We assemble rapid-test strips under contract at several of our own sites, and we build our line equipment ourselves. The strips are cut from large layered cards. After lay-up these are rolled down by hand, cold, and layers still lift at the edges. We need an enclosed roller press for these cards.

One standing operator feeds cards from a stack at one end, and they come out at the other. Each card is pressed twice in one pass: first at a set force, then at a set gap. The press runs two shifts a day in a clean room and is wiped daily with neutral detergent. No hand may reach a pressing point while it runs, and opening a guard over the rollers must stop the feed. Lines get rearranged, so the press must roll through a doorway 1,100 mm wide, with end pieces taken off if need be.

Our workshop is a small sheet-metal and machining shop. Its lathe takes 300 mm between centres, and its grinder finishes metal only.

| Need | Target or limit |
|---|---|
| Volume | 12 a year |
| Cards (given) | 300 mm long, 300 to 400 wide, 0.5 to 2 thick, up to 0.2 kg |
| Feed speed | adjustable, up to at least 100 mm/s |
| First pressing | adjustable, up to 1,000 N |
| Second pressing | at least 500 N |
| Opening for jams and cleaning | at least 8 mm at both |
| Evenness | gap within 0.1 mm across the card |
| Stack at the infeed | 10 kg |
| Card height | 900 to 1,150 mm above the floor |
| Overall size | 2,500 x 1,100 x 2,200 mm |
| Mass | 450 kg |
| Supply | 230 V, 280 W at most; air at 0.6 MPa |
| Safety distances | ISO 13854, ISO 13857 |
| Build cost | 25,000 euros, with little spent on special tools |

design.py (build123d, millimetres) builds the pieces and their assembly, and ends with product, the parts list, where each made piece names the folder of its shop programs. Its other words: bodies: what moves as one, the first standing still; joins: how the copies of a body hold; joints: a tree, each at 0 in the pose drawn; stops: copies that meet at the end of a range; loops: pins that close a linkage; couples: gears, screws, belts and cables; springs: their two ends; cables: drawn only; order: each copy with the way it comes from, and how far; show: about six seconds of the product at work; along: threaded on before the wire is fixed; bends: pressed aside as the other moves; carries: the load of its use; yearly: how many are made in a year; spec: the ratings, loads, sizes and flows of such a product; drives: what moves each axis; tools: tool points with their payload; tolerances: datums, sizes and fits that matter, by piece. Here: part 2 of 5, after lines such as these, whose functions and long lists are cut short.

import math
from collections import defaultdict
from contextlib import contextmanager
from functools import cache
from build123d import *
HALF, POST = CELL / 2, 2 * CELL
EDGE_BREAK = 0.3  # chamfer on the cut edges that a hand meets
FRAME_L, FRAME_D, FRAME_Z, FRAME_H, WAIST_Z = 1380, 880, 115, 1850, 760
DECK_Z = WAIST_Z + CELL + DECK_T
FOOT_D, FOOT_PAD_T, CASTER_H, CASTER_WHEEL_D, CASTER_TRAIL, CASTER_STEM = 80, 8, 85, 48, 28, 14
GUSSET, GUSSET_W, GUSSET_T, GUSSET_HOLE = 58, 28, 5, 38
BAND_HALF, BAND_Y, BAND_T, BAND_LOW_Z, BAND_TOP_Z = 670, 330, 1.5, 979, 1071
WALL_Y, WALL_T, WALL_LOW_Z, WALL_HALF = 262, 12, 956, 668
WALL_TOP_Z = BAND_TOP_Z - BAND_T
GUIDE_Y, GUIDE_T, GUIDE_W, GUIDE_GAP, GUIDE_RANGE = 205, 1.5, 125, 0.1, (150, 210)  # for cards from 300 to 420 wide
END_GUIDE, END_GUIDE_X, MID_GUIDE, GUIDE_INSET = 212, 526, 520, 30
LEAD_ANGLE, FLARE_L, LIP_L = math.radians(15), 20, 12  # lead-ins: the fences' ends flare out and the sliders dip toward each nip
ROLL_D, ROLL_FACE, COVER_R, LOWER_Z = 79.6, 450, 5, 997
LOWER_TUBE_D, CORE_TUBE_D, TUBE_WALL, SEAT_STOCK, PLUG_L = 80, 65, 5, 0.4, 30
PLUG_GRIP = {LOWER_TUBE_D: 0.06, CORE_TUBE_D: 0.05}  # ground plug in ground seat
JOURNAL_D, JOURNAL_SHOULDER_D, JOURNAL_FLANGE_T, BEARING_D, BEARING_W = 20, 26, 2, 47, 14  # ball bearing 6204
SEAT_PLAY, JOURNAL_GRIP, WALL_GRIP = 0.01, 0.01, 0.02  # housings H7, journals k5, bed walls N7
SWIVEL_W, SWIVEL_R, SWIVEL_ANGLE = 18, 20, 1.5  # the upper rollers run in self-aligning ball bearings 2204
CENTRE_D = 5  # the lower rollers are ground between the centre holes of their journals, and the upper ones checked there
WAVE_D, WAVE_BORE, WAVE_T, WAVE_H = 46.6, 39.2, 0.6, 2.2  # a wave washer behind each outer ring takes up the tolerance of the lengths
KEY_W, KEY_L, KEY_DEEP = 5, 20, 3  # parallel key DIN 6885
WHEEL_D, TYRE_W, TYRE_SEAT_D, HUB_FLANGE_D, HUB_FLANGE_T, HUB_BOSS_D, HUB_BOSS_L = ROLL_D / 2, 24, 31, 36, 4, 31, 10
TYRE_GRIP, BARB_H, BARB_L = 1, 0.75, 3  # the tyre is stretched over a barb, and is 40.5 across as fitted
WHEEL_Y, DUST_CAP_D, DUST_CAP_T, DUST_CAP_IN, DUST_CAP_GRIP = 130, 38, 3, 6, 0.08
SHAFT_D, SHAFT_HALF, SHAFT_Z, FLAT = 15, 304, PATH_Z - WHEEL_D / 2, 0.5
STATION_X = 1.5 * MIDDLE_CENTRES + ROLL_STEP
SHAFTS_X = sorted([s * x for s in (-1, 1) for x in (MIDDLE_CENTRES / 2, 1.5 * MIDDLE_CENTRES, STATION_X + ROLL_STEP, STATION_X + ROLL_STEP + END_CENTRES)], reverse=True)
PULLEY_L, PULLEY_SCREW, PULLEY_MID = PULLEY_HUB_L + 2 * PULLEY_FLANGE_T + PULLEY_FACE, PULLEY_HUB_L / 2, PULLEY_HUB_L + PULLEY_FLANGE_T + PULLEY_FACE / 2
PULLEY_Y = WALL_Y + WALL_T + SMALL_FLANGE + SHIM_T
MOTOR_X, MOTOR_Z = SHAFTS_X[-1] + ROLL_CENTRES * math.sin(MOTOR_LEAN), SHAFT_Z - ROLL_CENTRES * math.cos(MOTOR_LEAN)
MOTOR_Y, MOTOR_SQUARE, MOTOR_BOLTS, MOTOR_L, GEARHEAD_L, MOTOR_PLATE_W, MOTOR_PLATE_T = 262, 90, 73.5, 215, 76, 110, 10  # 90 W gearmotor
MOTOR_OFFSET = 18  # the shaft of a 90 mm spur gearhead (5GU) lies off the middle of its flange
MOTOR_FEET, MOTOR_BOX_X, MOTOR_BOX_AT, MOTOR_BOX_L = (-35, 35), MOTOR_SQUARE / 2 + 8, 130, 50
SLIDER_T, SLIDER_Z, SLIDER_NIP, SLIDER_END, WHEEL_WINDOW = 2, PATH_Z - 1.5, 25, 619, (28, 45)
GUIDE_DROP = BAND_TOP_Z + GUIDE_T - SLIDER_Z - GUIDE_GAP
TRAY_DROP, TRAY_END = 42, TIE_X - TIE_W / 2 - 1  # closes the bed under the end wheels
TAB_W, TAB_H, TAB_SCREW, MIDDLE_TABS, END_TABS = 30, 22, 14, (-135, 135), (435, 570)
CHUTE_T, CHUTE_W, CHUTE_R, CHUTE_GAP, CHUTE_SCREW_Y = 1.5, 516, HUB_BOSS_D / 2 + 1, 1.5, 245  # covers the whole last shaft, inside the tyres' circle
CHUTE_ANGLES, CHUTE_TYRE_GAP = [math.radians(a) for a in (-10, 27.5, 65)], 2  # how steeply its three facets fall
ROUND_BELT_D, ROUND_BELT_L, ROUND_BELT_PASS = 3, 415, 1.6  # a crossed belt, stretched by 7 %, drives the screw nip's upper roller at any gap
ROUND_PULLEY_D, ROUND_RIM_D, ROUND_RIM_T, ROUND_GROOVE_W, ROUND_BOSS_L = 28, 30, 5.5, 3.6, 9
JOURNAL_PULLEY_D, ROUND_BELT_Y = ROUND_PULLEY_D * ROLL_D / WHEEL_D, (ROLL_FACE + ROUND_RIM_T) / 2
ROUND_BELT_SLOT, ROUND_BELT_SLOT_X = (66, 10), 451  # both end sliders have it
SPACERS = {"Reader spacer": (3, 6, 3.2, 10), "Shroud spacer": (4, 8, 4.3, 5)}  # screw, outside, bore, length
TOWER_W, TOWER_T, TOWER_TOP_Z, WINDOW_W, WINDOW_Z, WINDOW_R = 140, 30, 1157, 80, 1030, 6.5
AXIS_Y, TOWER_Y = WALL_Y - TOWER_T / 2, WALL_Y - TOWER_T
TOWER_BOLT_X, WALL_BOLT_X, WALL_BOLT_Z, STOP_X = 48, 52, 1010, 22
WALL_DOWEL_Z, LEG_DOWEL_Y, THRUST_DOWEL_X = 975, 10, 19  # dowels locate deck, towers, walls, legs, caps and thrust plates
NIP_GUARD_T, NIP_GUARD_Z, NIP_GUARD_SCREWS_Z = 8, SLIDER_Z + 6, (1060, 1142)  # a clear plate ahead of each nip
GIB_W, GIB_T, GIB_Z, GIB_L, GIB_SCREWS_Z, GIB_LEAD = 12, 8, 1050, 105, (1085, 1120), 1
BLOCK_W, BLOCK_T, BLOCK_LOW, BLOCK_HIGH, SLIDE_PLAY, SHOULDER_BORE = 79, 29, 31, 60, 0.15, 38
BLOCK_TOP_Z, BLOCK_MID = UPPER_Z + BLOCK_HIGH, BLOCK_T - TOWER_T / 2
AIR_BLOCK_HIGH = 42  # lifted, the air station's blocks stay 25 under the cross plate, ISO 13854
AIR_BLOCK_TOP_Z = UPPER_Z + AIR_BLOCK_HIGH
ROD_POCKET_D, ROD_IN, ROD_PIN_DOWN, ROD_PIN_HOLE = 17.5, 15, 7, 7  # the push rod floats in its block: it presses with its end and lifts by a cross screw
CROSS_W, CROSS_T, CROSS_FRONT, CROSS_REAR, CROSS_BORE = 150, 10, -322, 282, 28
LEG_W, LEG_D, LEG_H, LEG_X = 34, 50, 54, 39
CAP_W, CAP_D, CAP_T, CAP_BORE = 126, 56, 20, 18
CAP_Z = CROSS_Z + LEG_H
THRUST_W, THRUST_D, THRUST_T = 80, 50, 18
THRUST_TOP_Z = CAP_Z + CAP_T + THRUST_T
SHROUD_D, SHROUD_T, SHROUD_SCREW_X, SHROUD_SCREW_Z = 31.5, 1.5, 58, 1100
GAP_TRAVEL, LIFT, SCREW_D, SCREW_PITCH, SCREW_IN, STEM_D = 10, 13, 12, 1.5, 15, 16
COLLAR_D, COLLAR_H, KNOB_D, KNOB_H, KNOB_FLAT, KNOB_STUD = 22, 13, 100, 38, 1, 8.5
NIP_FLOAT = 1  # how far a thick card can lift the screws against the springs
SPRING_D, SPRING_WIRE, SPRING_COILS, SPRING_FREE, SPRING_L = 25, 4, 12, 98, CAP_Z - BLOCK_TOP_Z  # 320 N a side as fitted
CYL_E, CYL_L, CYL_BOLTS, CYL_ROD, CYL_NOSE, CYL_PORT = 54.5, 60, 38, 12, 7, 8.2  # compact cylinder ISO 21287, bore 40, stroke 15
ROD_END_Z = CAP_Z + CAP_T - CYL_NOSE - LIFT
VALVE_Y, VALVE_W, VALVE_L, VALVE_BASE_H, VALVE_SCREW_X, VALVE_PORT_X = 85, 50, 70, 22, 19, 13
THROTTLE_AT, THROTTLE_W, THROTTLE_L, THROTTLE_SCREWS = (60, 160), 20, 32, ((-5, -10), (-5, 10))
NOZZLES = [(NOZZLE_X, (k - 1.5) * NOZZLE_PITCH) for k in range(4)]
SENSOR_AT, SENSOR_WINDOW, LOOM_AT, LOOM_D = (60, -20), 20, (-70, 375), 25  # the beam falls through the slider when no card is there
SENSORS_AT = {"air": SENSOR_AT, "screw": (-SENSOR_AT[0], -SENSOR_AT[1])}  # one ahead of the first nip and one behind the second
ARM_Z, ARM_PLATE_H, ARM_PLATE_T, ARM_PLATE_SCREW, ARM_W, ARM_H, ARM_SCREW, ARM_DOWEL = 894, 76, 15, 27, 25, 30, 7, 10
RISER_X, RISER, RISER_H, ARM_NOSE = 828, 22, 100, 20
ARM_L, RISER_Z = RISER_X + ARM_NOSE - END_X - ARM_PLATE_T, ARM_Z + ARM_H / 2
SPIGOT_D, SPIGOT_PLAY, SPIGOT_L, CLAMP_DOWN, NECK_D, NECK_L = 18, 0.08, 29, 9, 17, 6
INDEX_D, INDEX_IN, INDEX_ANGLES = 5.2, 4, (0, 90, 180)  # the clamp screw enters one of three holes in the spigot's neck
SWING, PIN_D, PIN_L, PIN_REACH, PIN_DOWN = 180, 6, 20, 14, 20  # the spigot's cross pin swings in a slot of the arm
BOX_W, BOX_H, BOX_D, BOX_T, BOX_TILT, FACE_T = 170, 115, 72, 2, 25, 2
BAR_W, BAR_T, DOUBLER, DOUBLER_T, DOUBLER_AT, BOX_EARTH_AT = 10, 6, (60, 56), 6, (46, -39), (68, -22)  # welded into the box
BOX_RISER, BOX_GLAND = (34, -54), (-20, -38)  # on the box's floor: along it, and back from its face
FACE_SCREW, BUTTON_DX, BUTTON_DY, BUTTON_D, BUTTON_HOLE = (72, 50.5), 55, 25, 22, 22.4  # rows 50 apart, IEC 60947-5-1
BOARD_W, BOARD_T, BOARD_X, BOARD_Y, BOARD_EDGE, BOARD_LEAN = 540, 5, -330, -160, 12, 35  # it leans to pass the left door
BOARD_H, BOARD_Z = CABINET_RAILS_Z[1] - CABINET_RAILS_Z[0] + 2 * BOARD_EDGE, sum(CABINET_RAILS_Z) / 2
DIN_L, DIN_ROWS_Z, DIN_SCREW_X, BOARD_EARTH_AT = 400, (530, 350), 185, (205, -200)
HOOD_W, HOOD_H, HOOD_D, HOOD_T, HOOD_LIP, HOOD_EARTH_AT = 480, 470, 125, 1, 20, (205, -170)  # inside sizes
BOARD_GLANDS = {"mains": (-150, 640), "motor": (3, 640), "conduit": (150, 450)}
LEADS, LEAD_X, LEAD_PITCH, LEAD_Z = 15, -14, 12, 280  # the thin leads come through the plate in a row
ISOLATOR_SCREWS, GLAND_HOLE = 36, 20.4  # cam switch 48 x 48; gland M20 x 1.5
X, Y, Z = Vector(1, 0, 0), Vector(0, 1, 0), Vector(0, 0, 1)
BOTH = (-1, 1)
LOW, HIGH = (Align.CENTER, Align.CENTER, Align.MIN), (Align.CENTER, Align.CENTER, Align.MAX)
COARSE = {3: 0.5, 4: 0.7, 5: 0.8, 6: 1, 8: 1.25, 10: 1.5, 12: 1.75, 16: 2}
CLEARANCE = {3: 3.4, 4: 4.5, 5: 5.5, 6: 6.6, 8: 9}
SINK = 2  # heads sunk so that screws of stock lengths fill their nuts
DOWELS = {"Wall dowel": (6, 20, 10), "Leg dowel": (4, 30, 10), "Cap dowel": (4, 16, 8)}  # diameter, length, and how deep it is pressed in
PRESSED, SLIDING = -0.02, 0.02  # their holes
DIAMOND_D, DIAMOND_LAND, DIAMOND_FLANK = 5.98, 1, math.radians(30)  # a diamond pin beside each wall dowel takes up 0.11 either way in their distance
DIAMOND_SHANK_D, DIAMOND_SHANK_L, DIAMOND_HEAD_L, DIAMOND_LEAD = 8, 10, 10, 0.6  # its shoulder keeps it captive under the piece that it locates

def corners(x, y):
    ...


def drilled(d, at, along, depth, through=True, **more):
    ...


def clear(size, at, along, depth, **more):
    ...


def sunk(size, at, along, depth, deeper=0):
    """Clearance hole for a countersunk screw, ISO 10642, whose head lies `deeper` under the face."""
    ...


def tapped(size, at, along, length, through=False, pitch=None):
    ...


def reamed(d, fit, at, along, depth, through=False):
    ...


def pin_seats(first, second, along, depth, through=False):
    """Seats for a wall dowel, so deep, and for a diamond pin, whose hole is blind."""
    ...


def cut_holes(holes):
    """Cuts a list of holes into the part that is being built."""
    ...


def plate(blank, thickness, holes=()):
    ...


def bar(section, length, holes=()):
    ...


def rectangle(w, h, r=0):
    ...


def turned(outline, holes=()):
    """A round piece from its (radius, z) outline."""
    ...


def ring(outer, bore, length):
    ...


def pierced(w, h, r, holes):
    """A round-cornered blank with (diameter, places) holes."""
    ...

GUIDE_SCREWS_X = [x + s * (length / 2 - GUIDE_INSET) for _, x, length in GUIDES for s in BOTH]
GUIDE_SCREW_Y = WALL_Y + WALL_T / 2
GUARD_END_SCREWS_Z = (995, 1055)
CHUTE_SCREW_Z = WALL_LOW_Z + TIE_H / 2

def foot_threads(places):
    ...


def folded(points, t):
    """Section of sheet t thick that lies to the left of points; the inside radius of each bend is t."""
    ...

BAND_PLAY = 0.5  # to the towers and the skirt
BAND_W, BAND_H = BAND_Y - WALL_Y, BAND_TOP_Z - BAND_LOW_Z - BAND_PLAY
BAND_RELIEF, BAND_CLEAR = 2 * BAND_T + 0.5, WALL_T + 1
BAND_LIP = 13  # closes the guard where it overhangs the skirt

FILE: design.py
def make_belt_guard():
    """The top lies under z = 0, from the wall's inner face at y = 0 outward. It is open toward -x, and slides off toward +x."""
    with BuildPart() as guard:
        extrude(Plane.YZ.offset(-BAND_HALF) * folded([(BAND_W, -BAND_H), (BAND_W, 0), (BAND_PLAY, 0)], BAND_T), amount=2 * BAND_HALF - BAND_RELIEF, dir=X)
        end = folded([(BAND_HALF - BAND_LIP, -BAND_H), (BAND_HALF, -BAND_H), (BAND_HALF, 0), (0, 0)], BAND_T)
        extrude(Plane.XZ.offset(-BAND_CLEAR) * end, amount=BAND_W - BAND_RELIEF - BAND_CLEAR, dir=Y)
        with Locations(*[(x, WALL_T / 2, 0) for x in GUIDE_SCREWS_X]):
            Hole(CLEARANCE[5] / 2, BAND_T)
        side, corner = BAND_HALF - BAND_RELIEF, BAND_W - BAND_RELIEF
        outer_edges = [(0, BAND_PLAY, 0), (0, BAND_W, -BAND_H), *[(x, y, -BAND_H / 2) for x, y in ((-BAND_HALF, BAND_W), (side, BAND_W), (BAND_HALF, corner))]]
        chamfer([guard.edges().sort_by_distance(at)[0] for at in outer_edges], EDGE_BREAK)
    return guard.part


GUARD_END_W, GUARD_END_H = BAND_W - BAND_T - 1, WALL_TOP_Z - BAND_LOW_Z - 2
GUARD_END_HOLES = [(WALL_T / 2, z - BAND_LOW_Z - BAND_PLAY) for z in GUARD_END_SCREWS_Z]


def make_guard_end():
    """Stays on the wall's end and shuts the guard's open one; z = 0 is its outer face."""
    with BuildPart() as end:
        with BuildSketch():
            with Locations((0, 2 * BAND_T)):
                Rectangle(GUARD_END_W, GUARD_END_H - 2 * BAND_T, align=Align.MIN)
            with Locations(*GUARD_END_HOLES):
                Circle(CLEARANCE[4] / 2, mode=Mode.SUBTRACT)
        extrude(amount=BAND_T)
        lip = folded([(0, BAND_LIP), (0, 0), (2 * BAND_RELIEF, 0)], BAND_T)
        extrude(Plane.YZ.offset(BAND_CLEAR) * lip, amount=GUARD_END_W - BAND_CLEAR, dir=X)
    return end.part


GUIDE_TRAVEL, FLARE_RELIEF = GUIDE_RANGE[1] - GUIDE_RANGE[0], 2 * GUIDE_T + 0.5


def guide_slots(length):
    return [(s * (length / 2 - GUIDE_INSET), GUIDE_SCREW_Y - sum(GUIDE_RANGE) / 2) for s in BOTH]


def fence_line(length):
    straight, run, out = length / 2 - FLARE_L, FLARE_L * math.cos(LEAD_ANGLE), FLARE_L * math.sin(LEAD_ANGLE)
    return [(-straight - run, out), (-straight, 0), (straight, 0), (straight + run, out)]


def guide_fold(length):
    """How long the fold is between top and fence; beyond it a slit frees the flares."""
    return length - 2 * (FLARE_L + FLARE_RELIEF)


def side_guide(length):
    """The card runs along y = 0; the top lies under z = 0."""
    with BuildPart() as guide:
        extrude(Plane.YZ * folded([(GUIDE_W, 0), (0, 0), (0, -GUIDE_DROP)], GUIDE_T), amount=guide_fold(length) / 2, both=True)
        with Locations((0, FLARE_RELIEF)):
            Box(length, GUIDE_W - FLARE_RELIEF, GUIDE_T, align=(Align.CENTER, Align.MIN, Align.MAX))
        extrude(Plane.XY.offset(-GUIDE_DROP) * folded(fence_line(length), GUIDE_T), amount=GUIDE_DROP - FLARE_RELIEF, dir=Z)
        with BuildSketch(), Locations(*guide_slots(length)):
            SlotCenterToCenter(GUIDE_TRAVEL, CLEARANCE[5], rotation=90)
        extrude(amount=-GUIDE_T, mode=Mode.SUBTRACT)
    return guide.part


def make_end_guide():
    return side_guide(END_GUIDE)


def make_middle_guide():
    return side_guide(MID_GUIDE)


SLIDER_Y, WINDOW_Y = WALL_Y - 2 * SLIDER_T - 0.5, WHEEL_Y - (HUB_FLANGE_T + HUB_BOSS_L - BARB_L) / 2


LIP_Y, LIP_ROOT = TOWER_Y - 2, SLIDER_NIP + LIP_L * math.cos(LEAD_ANGLE)
LIP_LINE = [(LIP_ROOT + 2 * SLIDER_T, 0), (LIP_ROOT, 0), (SLIDER_NIP, -LIP_L * math.sin(LEAD_ANGLE))]  # x counts from the nip
MIDDLE_FLAT, END_FLAT = STATION_X - LIP_LINE[0][0], (STATION_X + LIP_LINE[0][0], SLIDER_END - 4 * SLIDER_T)
TRAY_LINE = [(TRAY_END, -TRAY_DROP), (SLIDER_END, -TRAY_DROP), (SLIDER_END, 0), (END_FLAT[1], 0)]
TONGUE_TIP, TONGUE_SLOT = SHAFTS_X[0] - WHEEL_WINDOW[0] / 2, WHEEL_WINDOW[1] / 2 + SLIDER_T  # a tongue closes the wedge ahead of each end wheel
TRAY_STRIPS = [(-SLIDER_Y, -WINDOW_Y - TONGUE_SLOT), (TONGUE_SLOT - WINDOW_Y, WINDOW_Y - TONGUE_SLOT), (WINDOW_Y + TONGUE_SLOT, SLIDER_Y)]


def slider_blank(start, end):
    """The plate that carries the cards from wheel to wheel: narrow between the towers, with a window over each wheel."""
    with BuildSketch() as s:
        with Locations((start, 0)):
            Rectangle(end - start, 2 * SLIDER_Y, align=(Align.MIN, Align.CENTER))
        with Locations(*corners(STATION_X, WALL_Y)):
            RectangleRounded(TOWER_W + 4, 2 * (WALL_Y - LIP_Y), 3, mode=Mode.SUBTRACT)
        with Locations(*[(x, y) for x in SHAFTS_X[1:-1] for y in (WINDOW_Y, -WINDOW_Y)]):
            RectangleRounded(*WHEEL_WINDOW, 2, mode=Mode.SUBTRACT)
    return s.sketch


def end_slider_blank(start):
    with BuildSketch() as s:
        add(slider_blank(start, END_FLAT[1]))
        with Locations(*[(END_FLAT[1], y) for y in (WINDOW_Y, -WINDOW_Y)]):
            Rectangle(TONGUE_TIP - END_FLAT[1], WHEEL_WINDOW[1], align=(Align.MIN, Align.CENTER))
        with Locations((STATION_X + SENSOR_AT[0], SENSOR_AT[1])):
            Circle(SENSOR_WINDOW / 2, mode=Mode.SUBTRACT)
        with Locations((ROUND_BELT_SLOT_X, ROUND_BELT_Y)):
            RectangleRounded(*ROUND_BELT_SLOT, 2, mode=Mode.SUBTRACT)
    return s.sketch


def slider(blank, tabs, folds):
    """Its top is z = 0, and its tabs stand against the walls; each fold is a line in x and z, and the y between which it runs."""
    sections = [folded([(s * SLIDER_Y, -SLIDER_T), (s * WALL_Y, -SLIDER_T), (s * WALL_Y, TAB_H)][::s], SLIDER_T) for s in BOTH]
    with BuildPart() as part:
        extrude(blank, amount=SLIDER_T, dir=-Z)
        for x in tabs:
            for section in sections:
                extrude(Plane.YZ.offset(x) * section, amount=TAB_W / 2, both=True)
        for line, (front, rear) in folds:
            extrude(Plane.XZ.offset(-front) * folded(line, SLIDER_T), amount=rear - front, dir=Y)
        cut_holes([clear(4, (x, s * WALL_Y, TAB_SCREW), -s * Y, SLIDER_T) for x in tabs for s in BOTH])
    return part.part


def lip(nip, side):
    return [(nip + side * x, z) for x, z in LIP_LINE[::side]], (-LIP_Y, LIP_Y)


def make_middle_slider():
    return slider(slider_blank(-MIDDLE_FLAT, MIDDLE_FLAT), MIDDLE_TABS, [lip(-s * STATION_X, s) for s in BOTH])


def make_end_slider():
    return slider(end_slider_blank(END_FLAT[0]), END_TABS, [lip(STATION_X, 1), *[(TRAY_LINE, strip) for strip in TRAY_STRIPS]])


def chute_point(angle, x):
    """Where the underside of the facet that falls at this angle passes x."""
    return x, (CHUTE_R - x * math.sin(angle)) / math.cos(angle)


CHUTE_TIE = WALL_HALF - SHAFTS_X[0]
CHUTE_LINE = [chute_point(CHUTE_ANGLES[0], SLIDER_END + CHUTE_GAP - SHAFTS_X[0]),
              *[chute_point(a, CHUTE_R * math.sin((a + b) / 2) / math.cos((b - a) / 2)) for a, b in zip(CHUTE_ANGLES, CHUTE_ANGLES[1:])],
              chute_point(CHUTE_ANGLES[-1], CHUTE_TIE), (CHUTE_TIE, WALL_LOW_Z + 1 - SHAFT_Z)]
CHUTE_NOTCH_W, CHUTE_NOTCH_Y = HUB_FLANGE_T + TYRE_W + BARB_L + 2 * CHUTE_GAP, WHEEL_Y + (BARB_L - HUB_FLANGE_T) / 2
CHUTE_NOTCH_END = math.sqrt((WHEEL_D / 2 + CHUTE_TYRE_GAP) ** 2 - CHUTE_R ** 2)  # down the steep facet, from where it is nearest to the shaft


def make_outfeed_chute():
    """The last shaft is the y axis and the cards leave toward +x. Only the tyres stand out of it, so that they carry a card until its tail drops off them."""
    with BuildPart() as chute:
        extrude(Plane.XZ * folded(CHUTE_LINE, CHUTE_T), amount=CHUTE_W / 2, both=True)
        with Locations(*[Rot(Y=math.degrees(CHUTE_ANGLES[-1])) * Pos(CHUTE_NOTCH_END, s * CHUTE_NOTCH_Y) for s in BOTH]):
            Box(2 * WHEEL_D, CHUTE_NOTCH_W, 2 * WHEEL_D, align=(Align.MAX, Align.CENTER, Align.CENTER), mode=Mode.SUBTRACT)
        cut_holes([clear(5, (CHUTE_TIE, s * CHUTE_SCREW_Y, CHUTE_SCREW_Z - SHAFT_Z), X, CHUTE_T) for s in BOTH])
    return chute.part


SHAFT_FLATS, FLAT_L, SHAFT_LEAD = [s * (PULLEY_Y + PULLEY_SCREW + 1) for s in BOTH], 10, 0.5


def make_conveyor_shaft():
    with BuildPart() as shaft:
        Cylinder(SHAFT_D / 2, 2 * SHAFT_HALF)
        chamfer(shaft.edges().filter_by(GeomType.CIRCLE), SHAFT_LEAD)
        with Locations(*[(SHAFT_D - FLAT, 0, z) for z in SHAFT_FLATS]):
            Box(SHAFT_D, SHAFT_D, FLAT_L, mode=Mode.SUBTRACT)  # seats for the pulleys' set screws
    return shaft.part


HUB_BORE, HUB_END = SHAFT_D + 0.1, -TYRE_W / 2 - HUB_FLANGE_T - HUB_BOSS_L
HUB_TIP, BARB_R = TYRE_W / 2 + BARB_L, TYRE_SEAT_D / 2 + BARB_H
HUB_OUTLINE = [(BARB_R - 1.5, HUB_TIP), (BARB_R, TYRE_W / 2 + 0.5), (BARB_R, TYRE_W / 2), (TYRE_SEAT_D / 2, TYRE_W / 2), (TYRE_SEAT_D / 2, -TYRE_W / 2), (HUB_FLANGE_D / 2, -TYRE_W / 2),
               (HUB_FLANGE_D / 2, HUB_END + HUB_BOSS_L), (HUB_BOSS_D / 2, HUB_END + HUB_BOSS_L), (HUB_BOSS_D / 2, HUB_END + 1), (HUB_BOSS_D / 2 - 1, HUB_END)]
HUB_SCREW_Z = HUB_END + HUB_BOSS_L / 2
HUB_HOLES = [tapped(4, (HUB_BOSS_D / 2, 0, HUB_SCREW_Z), -X, (HUB_BOSS_D - SHAFT_D) / 2 + 1, True)]
TYRE_BORE = TYRE_SEAT_D - TYRE_GRIP


def make_wheel_hub():
    return turned([(HUB_BORE / 2, HUB_TIP), *HUB_OUTLINE, (HUB_BORE / 2, HUB_END)], HUB_HOLES)


def make_wheel_tyre():
    with BuildPart() as tyre:
        Cylinder(WHEEL_D / 2, TYRE_W)
        Hole(TYRE_BORE / 2)
    return tyre.part


def motor_plate_blank():
    """y is the height above the deck; the slots tension the belt."""
    rise = MOTOR_Z - DECK_Z
    with BuildSketch() as s:
        Rectangle(MOTOR_PLATE_W, rise + MOTOR_PLATE_W / 2, align=(Align.CENTER, Align.MIN))
        fillet(s.vertices().group_by(Axis.Y)[-1], 8)
        with Locations((0, rise)):
            with Locations((MOTOR_OFFSET, 0)):
                SlotCenterToCenter(6, 38, rotation=90, mode=Mode.SUBTRACT)
            with Locations(*corners(MOTOR_BOLTS / 2, MOTOR_BOLTS / 2)):
                SlotCenterToCenter(6, CLEARANCE[8], rotation=90, mode=Mode.SUBTRACT)
    return s.sketch


def make_motor_plate():
    return plate(motor_plate_blank(), MOTOR_PLATE_T, foot_threads(MOTOR_FEET))


# ---------------------------------------------------------------- rollers
def tube_seat(tube_d):
    return tube_d - 2 * TUBE_WALL + SEAT_STOCK


def roller_tube(outer, tube_d):
    bore, seat, end = tube_d / 2 - TUBE_WALL, tube_seat(tube_d) / 2, ROLL_FACE / 2
    inside = [(seat, end), (seat, end - PLUG_L - 2), (bore, end - PLUG_L - 2)]
    return turned([(outer / 2, -end), (outer / 2, end), *inside, *[(r, -z) for r, z in inside[::-1]]])


def make_lower_roller():
    return roller_tube(ROLL_D, LOWER_TUBE_D)


def make_roller_core():
    return roller_tube(CORE_TUBE_D, CORE_TUBE_D)


def make_roller_cover():
    with BuildPart() as cover:
        Cylinder(ROLL_D / 2, ROLL_FACE)
        fillet(cover.edges().filter_by(GeomType.CIRCLE), COVER_R)
        Cylinder(CORE_TUBE_D / 2, ROLL_FACE, mode=Mode.SUBTRACT)
    return cover.part


def journal_seat(driven):
    shoulder = TOWER_Y - ROLL_FACE / 2
    return shoulder, shoulder + (BEARING_W if driven else SWIVEL_W) + 1


def journal_outline(tube_d, driven, stock=0, flange_t=JOURNAL_FLANGE_T):
    """From the plug's end to the journal's tip; z = 0 is the tube's end. stock is left on plug and bearing seat for grinding."""
    plug, flange = (tube_seat(tube_d) + PLUG_GRIP[tube_d]) / 2 + stock, tube_d / 2 - 3
    (shoulder, seat_end), r, seat = journal_seat(driven), JOURNAL_D / 2, (JOURNAL_D + JOURNAL_GRIP) / 2 + stock
    step, tip = PULLEY_Y - ROLL_FACE / 2, SHAFT_HALF - ROLL_FACE / 2
    outline = [(plug - stock - 0.6, -PLUG_L), (plug, 2 - PLUG_L), (plug, 0), (flange, 0), (flange, flange_t), (JOURNAL_SHOULDER_D / 2, flange_t),
               (JOURNAL_SHOULDER_D / 2, shoulder), (seat, shoulder), (seat, seat_end), (r - 0.5, seat_end + 1)]
    return outline + [(r - 0.5, step), (SHAFT_D / 2, step), (SHAFT_D / 2, tip - 0.5), (SHAFT_D / 2 - 0.5, tip)] * driven


KEY_AT = 1 + KEY_L / 2  # from a pulley's hub end
JOURNAL_KEY_Z = PULLEY_Y - ROLL_FACE / 2 + KEY_AT


def cut_keyway(z):
    with Locations(Plane((SHAFT_D / 2 - KEY_DEEP, 0, z), x_dir=Z, z_dir=X).location):
        add(make_key(), mode=Mode.SUBTRACT)


CENTRE_DEEP = CENTRE_D / 2 / math.tan(math.radians(30))


def centred(outline):
    """A journal with a 60 degree centre hole in its tip."""
    tip = outline[-1][1]
    return turned([(0, outline[0][1]), *outline, (CENTRE_D / 2, tip), (0, tip - CENTRE_DEEP)])


def make_drive_journal():
    with BuildPart() as journal:
        add(centred(journal_outline(LOWER_TUBE_D, True)))
        cut_keyway(JOURNAL_KEY_Z)
    return journal.part


def make_idle_journal():
    return centred(journal_outline(CORE_TUBE_D, False))


def round_groove(pitch_d):
    """Section of the round belt's groove, in a rim that stands on z = 0."""
    with BuildSketch(Plane.XZ) as s, Locations(((pitch_d - ROUND_BELT_D) / 2, ROUND_RIM_T / 2)):
        RectangleRounded(2 * ROUND_BELT_D, ROUND_GROOVE_W, ROUND_BELT_D / 2, align=(Align.MIN, Align.CENTER))
    return s.sketch


def make_belt_journal():
    """The front journal of the screw nip's upper roller: its flange is the round belt's pulley."""
    with BuildPart() as journal:
        add(centred(journal_outline(CORE_TUBE_D, False, flange_t=ROUND_RIM_T)))
        revolve(round_groove(JOURNAL_PULLEY_D), Axis.Z, mode=Mode.SUBTRACT)
    return journal.part


ROUND_BOSS_D, ROUND_BORE, ROUND_PULLEY_L = 27, SHAFT_D + 0.02, ROUND_RIM_T + ROUND_BOSS_L
ROUND_PULLEY_OUTLINE = [(ROUND_BOSS_D / 2 - 0.5, ROUND_PULLEY_L), (ROUND_BOSS_D / 2, ROUND_PULLEY_L - 0.5), (ROUND_BOSS_D / 2, ROUND_RIM_T), (ROUND_RIM_D / 2, ROUND_RIM_T), (ROUND_RIM_D / 2, 0)]
ROUND_PULLEY_HOLES = [tapped(5, (ROUND_BOSS_D / 2, 0, ROUND_RIM_T + ROUND_BOSS_L / 2), -X, (ROUND_BOSS_D - SHAFT_D) / 2 + 1, True)]


def make_round_belt_pulley():
    with BuildPart() as pulley:
        add(turned([(ROUND_BORE / 2, ROUND_PULLEY_L), *ROUND_PULLEY_OUTLINE, (ROUND_BORE / 2, 0)]))
        revolve(round_groove(ROUND_PULLEY_D), Axis.Z, mode=Mode.SUBTRACT)
        cut_holes(ROUND_PULLEY_HOLES)
    return pulley.part

# ---------------------------------------------------------------- stations
def tower_blank():
    """y is the height above the deck; the face toward the roller is z = TOWER_T."""
    with BuildSketch() as s:
        Rectangle(TOWER_W, TOWER_TOP_Z - DECK_Z, align=(Align.CENTER, Align.MIN))
        with Locations((0, WINDOW_Z - DECK_Z)):
            RectangleRounded(WINDOW_W, TOWER_TOP_Z - DECK_Z, WINDOW_R, align=(Align.CENTER, Align.MIN), mode=Mode.SUBTRACT)
    return s.sketch


def bearing_seat(y, t, width):
    return drilled(SHOULDER_BORE, (0, y, t), -Z, t, seat=True, counterbore=(BEARING_D + SEAT_PLAY, width + WAVE_H), countersink=BEARING_D + 1)


TOWER_LEG = (TOWER_W - WINDOW_W) / 2
TOWER_FACE_HOLES = ([bearing_seat(LOWER_Z - DECK_Z, TOWER_T, BEARING_W)]
                    + pin_seats(*[(s * WALL_BOLT_X, WALL_DOWEL_Z - DECK_Z, 0) for s in BOTH], Z, 12)
                    + [tapped(8, (s * WALL_BOLT_X, WALL_BOLT_Z - DECK_Z, 0), Z, 20) for s in BOTH]
                    + [tapped(4, (s * SHROUD_SCREW_X, SHROUD_SCREW_Z - DECK_Z, 0), Z, 10) for s in BOTH])
TOWER_EDGE_HOLES = ([tapped(8, (s * TOWER_BOLT_X, y, TOWER_T / 2), way, 19) for s in BOTH for y, way in ((0, Y), (TOWER_TOP_Z - DECK_Z, -Y))]
                    + [sunk(6, (s * TOWER_W / 2, z - DECK_Z, TOWER_T / 2), -s * X, TOWER_LEG, SINK) for s in BOTH for z in GIB_SCREWS_Z]
                    + [tapped(5, (s * TOWER_W / 2, z - DECK_Z, TOWER_T / 2), -s * X, 10) for s in BOTH for z in NIP_GUARD_SCREWS_Z]
                    + [reamed(4, PRESSED, (s * TOWER_BOLT_X, TOWER_TOP_Z - DECK_Z, TOWER_T / 2 - s * LEG_DOWEL_Y), -Y, 12) for s in BOTH] + [reamed(6, SLIDING, (0, 0, TOWER_T / 2), Y, 12)]
                    + [tapped(6, (STOP_X, WINDOW_Z - DECK_Z, TOWER_T / 2), -Y, 13)])
GIB_HOLES = [tapped(6, (GIB_T / 2, 0, z - GIB_Z - GIB_L / 2), -X, GIB_T, True) for z in GIB_SCREWS_Z]


def make_tower():
    return plate(tower_blank(), TOWER_T, TOWER_FACE_HOLES + TOWER_EDGE_HOLES)


def make_guide_gib():
    with BuildPart() as gib:
        Box(GIB_T, GIB_W, GIB_L)
        chamfer(gib.edges().group_by(Axis.Z)[-1], GIB_LEAD)
        cut_holes(GIB_HOLES)
    return gib.part


def block_blank(high):
    with BuildSketch() as s, Locations((0, -BLOCK_LOW)):
        Rectangle(BLOCK_W, BLOCK_LOW + high, align=(Align.CENTER, Align.MIN))
    return s.sketch


GROOVE_X, GROOVE_WIDE = WINDOW_W / 2 - GIB_T - SLIDE_PLAY, GIB_W + 2 * SLIDE_PLAY
BLOCK_HOLES = [bearing_seat(0, BLOCK_T, SWIVEL_W), tapped(SCREW_D, (0, BLOCK_HIGH, BLOCK_MID), -Y, SCREW_IN + GAP_TRAVEL + 2.5, pitch=SCREW_PITCH)]
ROD_PIN_Y = AIR_BLOCK_HIGH - ROD_PIN_DOWN
AIR_BLOCK_HOLES = [BLOCK_HOLES[0], tapped(6, (0, ROD_PIN_Y, BLOCK_T), -Z, BLOCK_T, True)]


def guided_block(high, holes, pocket=0):
    with BuildPart() as block:
        extrude(block_blank(high), amount=BLOCK_T)
        with Locations(*[(s * (GROOVE_X + GIB_T), 0, BLOCK_MID) for s in BOTH]):
            Box(2 * GIB_T, 2 * high, GROOVE_WIDE, mode=Mode.SUBTRACT)
        cut_holes(holes)
        if pocket:
            with Locations(Plane((0, high, BLOCK_MID), z_dir=Y).location):
                Hole(pocket / 2, ROD_IN)
    return block.part


def make_bearing_block():
    return guided_block(BLOCK_HIGH, BLOCK_HOLES)


def make_air_bearing_block():
    return guided_block(AIR_BLOCK_HIGH, AIR_BLOCK_HOLES, ROD_POCKET_D)


def cross_plate_blank():
    with BuildSketch() as s:
        with Locations((0, (CROSS_FRONT + CROSS_REAR) / 2)):
            RectangleRounded(CROSS_W, CROSS_REAR - CROSS_FRONT, 3)
        with Locations((0, AXIS_Y), (0, -AXIS_Y)):
            Circle(CROSS_BORE / 2, mode=Mode.SUBTRACT)
    return s.sketch


LEG_DOWELS, CAP_DOWELS = [[(s * TOWER_BOLT_X, s * y) for s in BOTH] for y in (LEG_DOWEL_Y, -LEG_DOWEL_Y)]
THRUST_DOWELS = [(s * THRUST_DOWEL_X, 0) for s in BOTH]
CROSS_HOLES = ([clear(8, (x, y, CROSS_T), -Z, CROSS_T) for x, y in corners(TOWER_BOLT_X, AXIS_Y)]
               + [drilled(4.3, (x, y + s * AXIS_Y, CROSS_T), -Z, CROSS_T) for x, y in LEG_DOWELS for s in BOTH]
               + [tapped(4, (s * VALVE_SCREW_X, VALVE_Y, CROSS_T), -Z, CROSS_T, True) for s in BOTH]
               + [tapped(4, (THROTTLE_AT[0] + x, THROTTLE_AT[1] + y, CROSS_T), -Z, CROSS_T, True) for x, y in THROTTLE_SCREWS])
SENSOR_HOLES = {name: tapped(12, (*at, CROSS_T), -Z, CROSS_T, True, 1) for name, at in SENSORS_AT.items()}
AIR_CROSS_HOLES = CROSS_HOLES + [SENSOR_HOLES["air"]]
SCREW_CROSS_HOLES = CROSS_HOLES + [SENSOR_HOLES["screw"]] + [tapped(5, (x, y, CROSS_T), -Z, CROSS_T, True) for x, y in NOZZLES]  # an elbow above and a nozzle below
LEG_HOLES = [clear(8, (TOWER_BOLT_X - LEG_X, 0, LEG_H), -Z, LEG_H)] + [reamed(4, SLIDING, (TOWER_BOLT_X - LEG_X, s * LEG_DOWEL_Y, z), s * Z, 12) for s, z in ((1, 0), (-1, LEG_H))]
CYL_SCREWS, CAP_SEAT, CYL_SEAT = corners(CYL_BOLTS / 2, CYL_BOLTS / 2), 9, 10
CAP_HOLES = ([drilled(CAP_BORE, (0, 0, CAP_T), -Z, CAP_T)] + [clear(8, (s * TOWER_BOLT_X, 0, CAP_T), -Z, CAP_T, counterbore=(15, CAP_SEAT)) for s in BOTH]
             + [clear(6, (x, y, 0), Z, CAP_T, counterbore=(11, CYL_SEAT)) for x, y in CYL_SCREWS]
             + [reamed(4, PRESSED, (x, y, 0), Z, 9.5) for x, y in CAP_DOWELS] + [reamed(4, SLIDING, (x, y, CAP_T), -Z, 10) for x, y in THRUST_DOWELS])
THRUST_HOLES = [drilled(SCREW_D + 0.2, (0, 0, THRUST_T), -Z, THRUST_T), *[tapped(6, (x, y, 0), Z, 12) for x, y in CYL_SCREWS], *[reamed(4, PRESSED, (x, y, 0), Z, 9.5) for x, y in THRUST_DOWELS]]
DRAG_HOLE = tapped(5, (0, -THRUST_D / 2, THRUST_T / 2), Y, (THRUST_D - SCREW_D) / 2 + 1, True)  # a drag screw keeps the knob from wandering


def make_air_cross_plate():
    return plate(cross_plate_blank(), CROSS_T, AIR_CROSS_HOLES)


def make_screw_cross_plate():
    return plate(cross_plate_blank(), CROSS_T, SCREW_CROSS_HOLES)


def make_cap_leg():
    return plate(rectangle(LEG_W, LEG_D), LEG_H, LEG_HOLES)


def make_tower_cap():
    return plate(rectangle(CAP_W, CAP_D), CAP_T, CAP_HOLES)


def make_thrust_plate():
    return plate(rectangle(THRUST_W, THRUST_D), THRUST_T, [*THRUST_HOLES, DRAG_HOLE])


NIP_GUARD_H = TOWER_TOP_Z - 1 - NIP_GUARD_Z
NIP_GUARD_SCREWS = [(s * AXIS_Y, z - NIP_GUARD_Z - NIP_GUARD_H / 2) for s in BOTH for z in NIP_GUARD_SCREWS_Z]


def nip_guard_blank():
    return pierced(2 * WALL_Y - 2, NIP_GUARD_H, 3, [(6, NIP_GUARD_SCREWS)])


def make_nip_guard():
    return plate(nip_guard_blank(), NIP_GUARD_T)


SHROUD_H = TOWER_TOP_Z - BAND_TOP_Z - 1
SHROUD_Z, REAR_SHROUD_Y = (TOWER_TOP_Z + BAND_TOP_Z) / 2, WALL_Y + SPACERS["Shroud spacer"][-1]
SHROUD_HOLES = [(s * SHROUD_SCREW_X, SHROUD_SCREW_Z - SHROUD_Z) for s in BOTH]


def make_tower_shroud():
    """Its front is z = 0, and its sides reach back to the tower."""
    with BuildPart() as shroud:
        extrude(Plane.XZ * folded([(TOWER_W / 2, 0.5 - SHROUD_D), (TOWER_W / 2, 0), (-TOWER_W / 2, 0), (-TOWER_W / 2, 0.5 - SHROUD_D)], SHROUD_T), amount=SHROUD_H / 2, both=True)
        with Locations(*SHROUD_HOLES):
            Hole(CLEARANCE[4] / 2, SHROUD_T)
    return shroud.part


def rear_shroud_blank():
    return pierced(TOWER_W, SHROUD_H, 2, [(CLEARANCE[4], SHROUD_HOLES)])


def make_rear_shroud():
    return plate(rear_shroud_blank(), SHROUD_T)  # shuts the rear tower's window


GAP_SCREW_Z = BLOCK_TOP_Z + GAP_TRAVEL
STEM_L = CAP_Z + CAP_T - NIP_FLOAT - GAP_SCREW_Z
KNOB_AT, KNOB_SEAT_D, RELIEF_L = THRUST_TOP_Z + COLLAR_H - GAP_SCREW_Z, 11.95, 3
KNOB_SEAT_L = KNOB_AT + KNOB_H - STEM_L  # the dome nut locks on the seat's shoulder and leaves the screw free to turn


def stud(d, pitch, root, length, way):
    """Outline of a threaded stud from its shoulder at z = root: relief, thread and chamfered tip."""
    core = d / 2 - 0.7 * pitch
    return [(core, root), (core, root + way * RELIEF_L), (d / 2, root + way * RELIEF_L), (d / 2, root + way * (length - pitch)), (d / 2 - pitch, root + way * length)]


GAP_THREAD_L, KNOB_THREAD_L, ROD_STUD_L = SCREW_IN + GAP_TRAVEL, RELIEF_L + KNOB_STUD, 13
GAP_SCREW_OUTLINE = [*stud(SCREW_D, SCREW_PITCH, 0, GAP_THREAD_L, -1)[::-1], (STEM_D / 2, 0), (STEM_D / 2, STEM_L), (KNOB_SEAT_D / 2, STEM_L),
                     (KNOB_SEAT_D / 2, STEM_L + KNOB_SEAT_L), *stud(10, COARSE[10], STEM_L + KNOB_SEAT_L, KNOB_THREAD_L, 1)]
PUSH_ROD_L = ROD_END_Z - AIR_BLOCK_TOP_Z
PUSH_ROD_OUTLINE = [(STEM_D / 2 - 3, -ROD_IN), (STEM_D / 2, 2 - ROD_IN), (STEM_D / 2, PUSH_ROD_L), *stud(8, COARSE[8], PUSH_ROD_L, ROD_STUD_L, 1)]
PUSH_ROD_HOLES = [drilled(ROD_PIN_HOLE, (0, STEM_D / 2, -ROD_PIN_DOWN), -Y, STEM_D)]  # it also takes the tommy bar that tightens the stud
COLLAR_BORE = 12.1


def make_gap_screw():
    with BuildPart() as screw:
        add(turned([(0, GAP_SCREW_OUTLINE[0][1]), *GAP_SCREW_OUTLINE, (0, GAP_SCREW_OUTLINE[-1][1])]))
        with Locations((6 - KNOB_FLAT + 3, 0, KNOB_AT)):
            Box(6, SCREW_D, KNOB_H, align=LOW, mode=Mode.SUBTRACT)  # drives the knob
    return screw.part


def make_push_rod():
    return turned([(0, PUSH_ROD_OUTLINE[0][1]), *PUSH_ROD_OUTLINE, (0, PUSH_ROD_OUTLINE[-1][1])], PUSH_ROD_HOLES)


def make_thrust_collar():
    return ring(COLLAR_D, COLLAR_BORE, COLLAR_H)


def make_nip_spring():
    return ring(SPRING_D, SPRING_D - 2 * SPRING_WIRE, SPRING_L)


# ---------------------------------------------------------------- control box and cabinet
ARM_PLATE_SCREWS = corners(HALF, ARM_PLATE_SCREW)
ARM_SCREWS = corners(ARM_SCREW, ARM_SCREW)  # from behind the plate
ARM_DOWELS = [(0, s * ARM_DOWEL) for s in BOTH]  # they keep the arm from twisting when the stop button is hit
ARM_PLATE_HOLES = [sunk(6, (x, y, ARM_PLATE_T), -Z, ARM_PLATE_T, SINK) for x, y in ARM_PLATE_SCREWS] + [sunk(5, (x, y, 0), Z, ARM_PLATE_T) for x, y in ARM_SCREWS] + [reamed(4, PRESSED, (x, y, ARM_PLATE_T), -Z, 9.5) for x, y in ARM_DOWELS]
PIVOT_X, PIN_SLOT_W = ARM_L / 2 - ARM_NOSE, PIN_D + 0.4
ARM_FACE_HOLES = [drilled(SPIGOT_D - 0.25, (PIVOT_X, 0, ARM_H), -Z, ARM_H, ream=SPIGOT_D, countersink=SPIGOT_D + 1)]
ARM_END_HOLES = [tapped(5, (ARM_L / 2, 0, ARM_H - CLAMP_DOWN), -X, ARM_NOSE - SPIGOT_D / 2 + 1, True),
                 drilled(PIN_D + 0.2, (ARM_L / 2, 0, ARM_H - PIN_DOWN), -X, ARM_NOSE - PIN_REACH, False),  # the way in for the pin
                 *[tapped(5, (-ARM_L / 2, y, ARM_H / 2 + z), X, 17) for y, z in ARM_SCREWS],
                 *[reamed(4, SLIDING, (-ARM_L / 2, y, ARM_H / 2 + z), X, 10) for y, z in ARM_DOWELS]]
RISER_TOP, RISER_SCREW_X, SPIGOT_R = Pos(0, 0, RISER_H) * Rot(X=-BOX_TILT), 5.5, (SPIGOT_D - SPIGOT_PLAY) / 2
SPIGOT_OUTLINE = [(SPIGOT_R - 1, -SPIGOT_L), (SPIGOT_R, 1 - SPIGOT_L), *[(r, -CLAMP_DOWN + s * NECK_L / 2) for s in BOTH for r in (NECK_D / 2, SPIGOT_R)[::s]], (SPIGOT_R, 0)]
INDEX_WAYS = [X.rotate(Axis.Z, -a) for a in INDEX_ANGLES]
RISER_HOLES = [drilled(PIN_D - 0.2, (SPIGOT_R, 0, -PIN_DOWN), -X, SPIGOT_D, ream=PIN_D - 0.01),
               *[drilled(INDEX_D, way * NECK_D / 2 - CLAMP_DOWN * Z, -way, INDEX_IN - 0.35, False) for way in INDEX_WAYS],  # the screw's tip seats in the drill's cone
               *[tapped(5, (RISER_TOP * Pos(s * RISER_SCREW_X, 0)).position, -Plane(RISER_TOP).z_dir, 10) for s in BOTH]]


def make_arm_plate():
    return plate(rectangle(POST, ARM_PLATE_H), ARM_PLATE_T, ARM_PLATE_HOLES)


def make_control_arm():
    with BuildPart() as arm:
        Box(ARM_L, ARM_W, ARM_H, align=LOW)
        with BuildSketch(Plane.XZ.offset(PIN_D / 2)), Locations((PIVOT_X, ARM_H - PIN_DOWN)):
            SlotCenterToCenter(2 * PIN_REACH, PIN_SLOT_W)
        extrude(amount=-ARM_W, mode=Mode.SUBTRACT)
        cut_holes(ARM_FACE_HOLES + ARM_END_HOLES)
    return arm.part


def make_riser():
    with BuildPart() as riser:
        Box(RISER, RISER, RISER_H + RISER, align=LOW)
        split(bisect_by=Plane(RISER_TOP), keep=Keep.BOTTOM)
        add(turned([(0, -SPIGOT_L), *SPIGOT_OUTLINE, (0, 0)]))
        cut_holes(RISER_HOLES)
    return riser.part


FACE_SCREWS = corners(*FACE_SCREW)
BUTTONS = [(i * BUTTON_DX, j * BUTTON_DY) for j in (1, -1) for i in (-1, 0, 1)]
RISER_SCREWS = [(BOX_RISER[0] + s * RISER_SCREW_X, BOX_RISER[1]) for s in BOTH]
BOX_FLOOR_HOLES = [*[(CLEARANCE[5], x, z) for x, z in RISER_SCREWS], (GLAND_HOLE, *BOX_GLAND)]
BAR_L = BOX_W - 2 * BOX_T - 10
BAR_HOLES = [tapped(4, (0, BAR_T / 2, s * FACE_SCREW[0]), -Y, BAR_T, True) for s in BOTH]
DOUBLER_HOLES = [tapped(4, (BOX_EARTH_AT[0] - DOUBLER_AT[0], DOUBLER_AT[1] - BOX_EARTH_AT[1], DOUBLER_T), -Z, DOUBLER_T, True)]


def make_control_box():
    """Floor, back and roof in one channel, open toward z = 0."""
    h = BOX_H / 2
    with BuildPart() as box:
        extrude(Plane.YZ * folded([(-h, 0), (-h, -BOX_D), (h, -BOX_D), (h, 0)], BOX_T), amount=BOX_W / 2, both=True)
        cut_holes([drilled(d, (x, -h, z), Y, BOX_T) for d, x, z in BOX_FLOOR_HOLES])
    return box.part


def box_side_blank():
    with BuildSketch() as s:
        Rectangle(BOX_H - 2 * BOX_T, BOX_D - BOX_T, align=(Align.CENTER, Align.MAX))
        fillet(s.vertices().group_by(Axis.Y)[0], BOX_T)
    return s.sketch


def make_box_side():
    return plate(box_side_blank(), BOX_T)


def make_box_bar():
    return bar(rectangle(BAR_W, BAR_T), BAR_L, BAR_HOLES)


def doubler_blank():
    return pierced(*DOUBLER, 3, [(CLEARANCE[5], [(x - DOUBLER_AT[0], DOUBLER_AT[1] - z) for x, z in RISER_SCREWS])])


def make_box_doubler():
    return plate(doubler_blank(), DOUBLER_T, DOUBLER_HOLES)


def face_plate_blank():
    with BuildSketch() as s:
        add(pierced(BOX_W, BOX_H, 2, [(CLEARANCE[4], FACE_SCREWS), (BUTTON_HOLE, BUTTONS)]))
        with Locations(*[(x, y - BUTTON_HOLE / 2) for x, y in BUTTONS]):  # 22 mm operators and their key notch, IEC 60947-5-1
            Rectangle(3.2, 24.1, align=(Align.CENTER, Align.MIN), mode=Mode.SUBTRACT)
    return s.sketch


def make_face_plate():
    return plate(face_plate_blank(), FACE_T)


BOARD_SCREWS = corners(BOARD_W / 2 - 30, BOARD_H / 2 - BOARD_EDGE)
DIN_SCREWS = [(s * DIN_SCREW_X, z - BOARD_Z) for z in DIN_ROWS_Z for s in BOTH]
HOOD_SCREWS = corners(HOOD_W / 2 - 50, (HOOD_H + HOOD_LIP) / 2 + HOOD_T)
GLAND_PLACES, LEAD_PLACES = [(x, z - BOARD_Z) for x, z in BOARD_GLANDS.values()], [(LEAD_X + k * LEAD_PITCH, LEAD_Z - BOARD_Z) for k in range(LEADS)]
BOARD_HOLES = [tapped(4, (x, y, BOARD_T), -Z, BOARD_T, True) for x, y in [*DIN_SCREWS, *HOOD_SCREWS, BOARD_EARTH_AT]]


def board_blank():
    return pierced(BOARD_W, BOARD_H, 5, [(CLEARANCE[6], BOARD_SCREWS), (GLAND_HOLE, GLAND_PLACES), (8, LEAD_PLACES)])


def make_electrical_plate():
    return plate(board_blank(), BOARD_T, BOARD_HOLES)


HOOD_RELIEF = HOOD_T + 0.5
HOOD_UPRIGHT = [(-HOOD_H / 2 - HOOD_LIP, 0), (-HOOD_H / 2, 0), (-HOOD_H / 2, HOOD_D), (HOOD_H / 2, HOOD_D), (HOOD_H / 2, 0), (HOOD_H / 2 + HOOD_LIP, 0)]
HOOD_ACROSS = [(-HOOD_W / 2, 0.5), (-HOOD_W / 2, HOOD_D), (HOOD_W / 2, HOOD_D), (HOOD_W / 2, 0.5)]


def make_electrical_hood():
    """Shuts the rail units in; its lips lie on z = 0."""
    with BuildPart() as hood:
        extrude(Plane.YZ * folded(HOOD_UPRIGHT, HOOD_T), amount=HOOD_W / 2 - HOOD_RELIEF, both=True)
        extrude(Plane.XZ * folded(HOOD_ACROSS, HOOD_T), amount=HOOD_H / 2 - HOOD_RELIEF, both=True)
        cut_holes([clear(4, at, Z, HOOD_T) for at in [*[(x, y, 0) for x, y in HOOD_SCREWS], (*HOOD_EARTH_AT, HOOD_D)]])
    return hood.part


# ---------------------------------------------------------------- bought parts
BUTTON_HEAD = {3: (5.7, 1.65), 4: (7.6, 2.2), 5: (9.5, 2.75), 6: (10.5, 3.3), 8: (14, 4.4)}
CAP_HEAD = {3: 5.5, 4: 7, 5: 8.5, 6: 10, 8: 13}
SOCKET = {3: 2, 4: 2.5, 5: 3, 6: 4, 8: 5, 10: 6}
NUTS = {4: (7, 3.2), 6: (10, 5.2), 16: (24, 14.8)}


def socketed(outline, af, deep):
    with BuildPart() as screw:
        add(turned(outline))
        with BuildSketch(Plane.XY.offset(outline[-1][1])):
            RegularPolygon(af / 2, 6, major_radius=False)
        extrude(amount=-deep, mode=Mode.SUBTRACT)
    return screw.part


def make_button_screw(d, length):
    r, k = BUTTON_HEAD[d][0] / 2, BUTTON_HEAD[d][1]
    return socketed([(0, -length), (d / 2, -length), (d / 2, 0), (r, 0), (r, 0.2 * k), (0.8 * r, 0.65 * k), (0.45 * r, k), (0, k)], SOCKET[d], 0.6 * k)


def make_countersunk_screw(d, length):
    return socketed([(0, -length), (d / 2, -length), (d / 2, -0.62 * d), (1.12 * d, 0), (0, 0)], SOCKET[d], 0.4 * d)


def make_cap_screw(d, length):
    r = CAP_HEAD[d] / 2
    return socketed([(0, -length), (d / 2, -length), (d / 2, 0), (r, 0), (r, 0.9 * d), (0.9 * r, d), (0, d)], {3: 2.5, 4: 3, 5: 4, 6: 5, 8: 6}[d], 0.55 * d)


def make_set_screw(d, length):
    return socketed([(0, -length), (d / 2 - 0.5, -length), (d / 2, 0.5 - length), (d / 2, 0), (0, 0)], d / 2, 2)


def make_drag_screw():
    return socketed([(0, 0), (1.2, 0), (1.2, 1.2), (2.5, 1.2), (2.5, 12), (0, 12)], 2.5, 3)


def hexagon(af, height, bore=0, stud_d=0, stud_l=0):
    """A hexagon on z = 0, with a bore, or with a stud below it."""
    with BuildPart() as part:
        with BuildSketch():
            RegularPolygon(af / 2, 6, major_radius=False)
        extrude(amount=height)
        if stud_d:
            Cylinder(stud_d / 2, stud_l, align=HIGH)
        if bore:
            Cylinder(bore / 2, 2 * (height + stud_l), mode=Mode.SUBTRACT)
    return part.part


def make_nut(d):
    return hexagon(*NUTS[d], bore=d)


def make_stop_bolt():
    return hexagon(10, 4, stud_d=6, stud_l=20)


def make_dome_nut():
    with BuildPart() as nut:
        add(hexagon(16, 8))
        Cylinder(7.6, 12.4, align=LOW)
        with Locations((0, 0, 12.4)):
            Sphere(7.6)
        Cylinder(5, 12, align=LOW, mode=Mode.SUBTRACT)
    return nut.part


HEXAGON_STANDOFF_MALE_M = 4  # both threads, major diameter
HEXAGON_STANDOFF_MALE_PITCH = 0.7  # thread pitch
HEXAGON_STANDOFF_MALE_L = 30  # length of the hexagon, the height that it gives
HEXAGON_STANDOFF_MALE_STUD = 8  # stud length
HEXAGON_STANDOFF_MALE_AF = 7  # width across flats
HEXAGON_STANDOFF_MALE_DEPTH = 8  # female thread depth


def make_hexagon_standoff_male_standoff():
    up, down = (Align.CENTER, Align.CENTER, Align.MIN), (Align.CENTER, Align.CENTER, Align.MAX)
    with BuildPart() as standoff:
        Cylinder(0.59 * HEXAGON_STANDOFF_MALE_AF, HEXAGON_STANDOFF_MALE_L, align=up)
        chamfer(standoff.edges().filter_by(GeomType.CIRCLE), 0.08 * HEXAGON_STANDOFF_MALE_AF)  # turned ends, which cut the hexagon's corners
        with BuildSketch():
            RegularPolygon(HEXAGON_STANDOFF_MALE_AF / 2, 6, major_radius=False, rotation=30)
        extrude(amount=HEXAGON_STANDOFF_MALE_L, mode=Mode.INTERSECT)
        with Locations((0, 0, HEXAGON_STANDOFF_MALE_L)):
            Cylinder(HEXAGON_STANDOFF_MALE_M / 2, HEXAGON_STANDOFF_MALE_DEPTH, align=down, mode=Mode.SUBTRACT)  # female thread, at its major diameter
        Cylinder(HEXAGON_STANDOFF_MALE_M / 2 - 0.65 * HEXAGON_STANDOFF_MALE_PITCH, 1.5 * HEXAGON_STANDOFF_MALE_PITCH, align=down)  # undercut
        with Locations((0, 0, -1.5 * HEXAGON_STANDOFF_MALE_PITCH)):
            Cylinder(HEXAGON_STANDOFF_MALE_M / 2, HEXAGON_STANDOFF_MALE_STUD - 1.5 * HEXAGON_STANDOFF_MALE_PITCH, align=down)  # stud
        chamfer(standoff.edges().group_by(Axis.Z)[0], 0.6 * HEXAGON_STANDOFF_MALE_PITCH)
    return standoff.part


def make_lock_nut():
    with BuildPart() as nut:
        add(hexagon(13, 6.8))
        Cylinder(6.1, 9.2, align=LOW)
        Cylinder(4, 9.2, align=LOW, mode=Mode.SUBTRACT)
    return nut.part


STAR_KNOB_D = 25  # diameter over the lobes
STAR_KNOB_H = 16  # height
STAR_KNOB_HUB = 12  # hub diameter
STAR_KNOB_HUB_H = 8  # hub's face to the lobes' underside
STAR_KNOB_THREAD = 5  # thread diameter
STAR_KNOB_PITCH = 0.8  # thread pitch
STAR_KNOB_INSERT = 6  # diameter of the steel moulded in
STAR_KNOB_STUD = 16  # stud length below the hub (0: threaded bush)
STAR_KNOB_BORE = 9  # thread depth of the bush (in a knob with a stud: depth of its anchor)


def make_star_knob_knob():
    with BuildPart() as knob:
        with BuildSketch(Plane.XY.offset(STAR_KNOB_HUB_H)) as star:
            Circle(STAR_KNOB_D / 2)
            with PolarLocations(STAR_KNOB_D * 0.56, 7):
                Circle(STAR_KNOB_D * 0.15, mode=Mode.SUBTRACT)
            fillet(star.vertices(), STAR_KNOB_D * 0.06)
        extrude(amount=STAR_KNOB_H - STAR_KNOB_HUB_H)
        with Locations((0, 0, STAR_KNOB_H - STAR_KNOB_D * 0.9)):
            Sphere(STAR_KNOB_D * 0.9, mode=Mode.INTERSECT)  # domed top
        fillet(knob.faces().sort_by(Axis.Z)[-1].edges(), STAR_KNOB_D * 0.03)
        Cylinder(STAR_KNOB_HUB / 2, STAR_KNOB_HUB_H, align=(Align.CENTER, Align.CENTER, Align.MIN))
        Cylinder(STAR_KNOB_INSERT / 2, STAR_KNOB_BORE + 1, align=(Align.CENTER, Align.CENTER, Align.MIN), mode=Mode.SUBTRACT)
    return knob.part


def make_star_knob_insert():
    with BuildPart() as insert:
        Cylinder(STAR_KNOB_INSERT / 2, STAR_KNOB_BORE + 1, align=(Align.CENTER, Align.CENTER, Align.MIN))
        if STAR_KNOB_STUD:
            Cylinder(STAR_KNOB_THREAD / 2, STAR_KNOB_STUD, align=(Align.CENTER, Align.CENTER, Align.MAX))
            chamfer(insert.edges().sort_by(Axis.Z)[0], STAR_KNOB_PITCH * 0.6)
        else:
            Cylinder(STAR_KNOB_THREAD / 2, STAR_KNOB_BORE, align=(Align.CENTER, Align.CENTER, Align.MIN), mode=Mode.SUBTRACT)
    return insert.part


def make_hammer_nut(d):
    with BuildPart() as nut:
        with BuildSketch(Plane.YZ):
            Polygon((-8, 0), (-8, -2.4), (-6.2, -4.2), (6.2, -4.2), (8, -2.4), (8, 0), align=None)
        extrude(amount=3.9, both=True)
        with BuildSketch() as plan:
            Rectangle(7.8, 16)
            fillet([v for v in plan.vertices() if v.X * v.Y > 0], 3.5)
        extrude(amount=-4.2, mode=Mode.INTERSECT)
        with BuildSketch() as neck:
            Rectangle(7.8, 7.8)
            fillet([v for v in neck.vertices() if v.X * v.Y > 0], 3.5)
        extrude(amount=1.6)
        Cylinder(d / 2, 12, mode=Mode.SUBTRACT)
    return nut.part


def make_stop_pin():
    return turned([(0, 0), (PIN_D / 2 - 0.3, 0), (PIN_D / 2, 1.2), (PIN_D / 2, PIN_L), (0, PIN_L)], [drilled(4, (0, 0, PIN_L), -Z, 6)])


def make_dowel(name):
    d, length, _ = DOWELS[name]
    with BuildPart() as pin:
        Cylinder(d / 2, length, align=LOW)
        chamfer(pin.edges().filter_by(GeomType.CIRCLE), d / 10)
    return pin.part


def make_diamond_pin():
    """It stands on its shank; its head bears on two lands, at +y and -y, and is relieved along x."""
    length = DIAMOND_SHANK_L + DIAMOND_HEAD_L
    land, rise = DIAMOND_LAND / 2, math.sqrt(DIAMOND_D ** 2 - DIAMOND_LAND ** 2) / 2
    flanks = [(land, -DIAMOND_D), (land, -rise), (land + rise * math.tan(DIAMOND_FLANK), 0), (land, rise), (land, DIAMOND_D)]
    with BuildPart() as pin:
        Cylinder(DIAMOND_D / 2, length, align=LOW)
        chamfer(pin.edges().sort_by(Axis.Z)[-1], DIAMOND_LEAD)
        with BuildSketch():
            Polygon(*flanks, *[(-x, -y) for x, y in flanks], align=None)
        extrude(amount=length, mode=Mode.INTERSECT)
        split(bisect_by=Plane.XY.offset(DIAMOND_SHANK_L))
        Cylinder(DIAMOND_SHANK_D / 2, DIAMOND_SHANK_L, align=LOW)
        chamfer(pin.edges().sort_by(Axis.Z)[0], DIAMOND_LEAD)
    return pin.part


def make_key():
    with BuildPart() as key:
        with BuildSketch():
            SlotOverall(KEY_L, KEY_W)
        extrude(amount=KEY_W)
    return key.part


def make_gusset():
    with BuildPart() as gusset:
        with BuildSketch(Plane.XZ):
            Polygon((0, 0), (GUSSET, 0), (GUSSET, GUSSET_T), (GUSSET_T, GUSSET), (0, GUSSET), align=None)
        extrude(amount=GUSSET_W / 2, both=True)
        with Locations((GUSSET_T, 0, GUSSET_T)):
            Box(GUSSET, GUSSET_W - 6, GUSSET, align=(Align.MIN, Align.CENTER, Align.MIN), mode=Mode.SUBTRACT)
        cut_holes([clear(6, (GUSSET_HOLE, 0, 0), Z, GUSSET_T), clear(6, (0, 0, GUSSET_HOLE), X, GUSSET_T)])
    return gusset.part


FOOT_STEM_TOP = FRAME_Z + 10


def make_foot():
    with BuildPart() as foot:
        add(turned([(0, FOOT_PAD_T), (FOOT_D / 2, FOOT_PAD_T), (FOOT_D / 2, 14), (32, 20), (12, 29), (8, 29), (8, FOOT_STEM_TOP), (0, FOOT_STEM_TOP)]))
        with Locations((0, 0, 29)):
            add(hexagon(22, 12))
    return foot.part
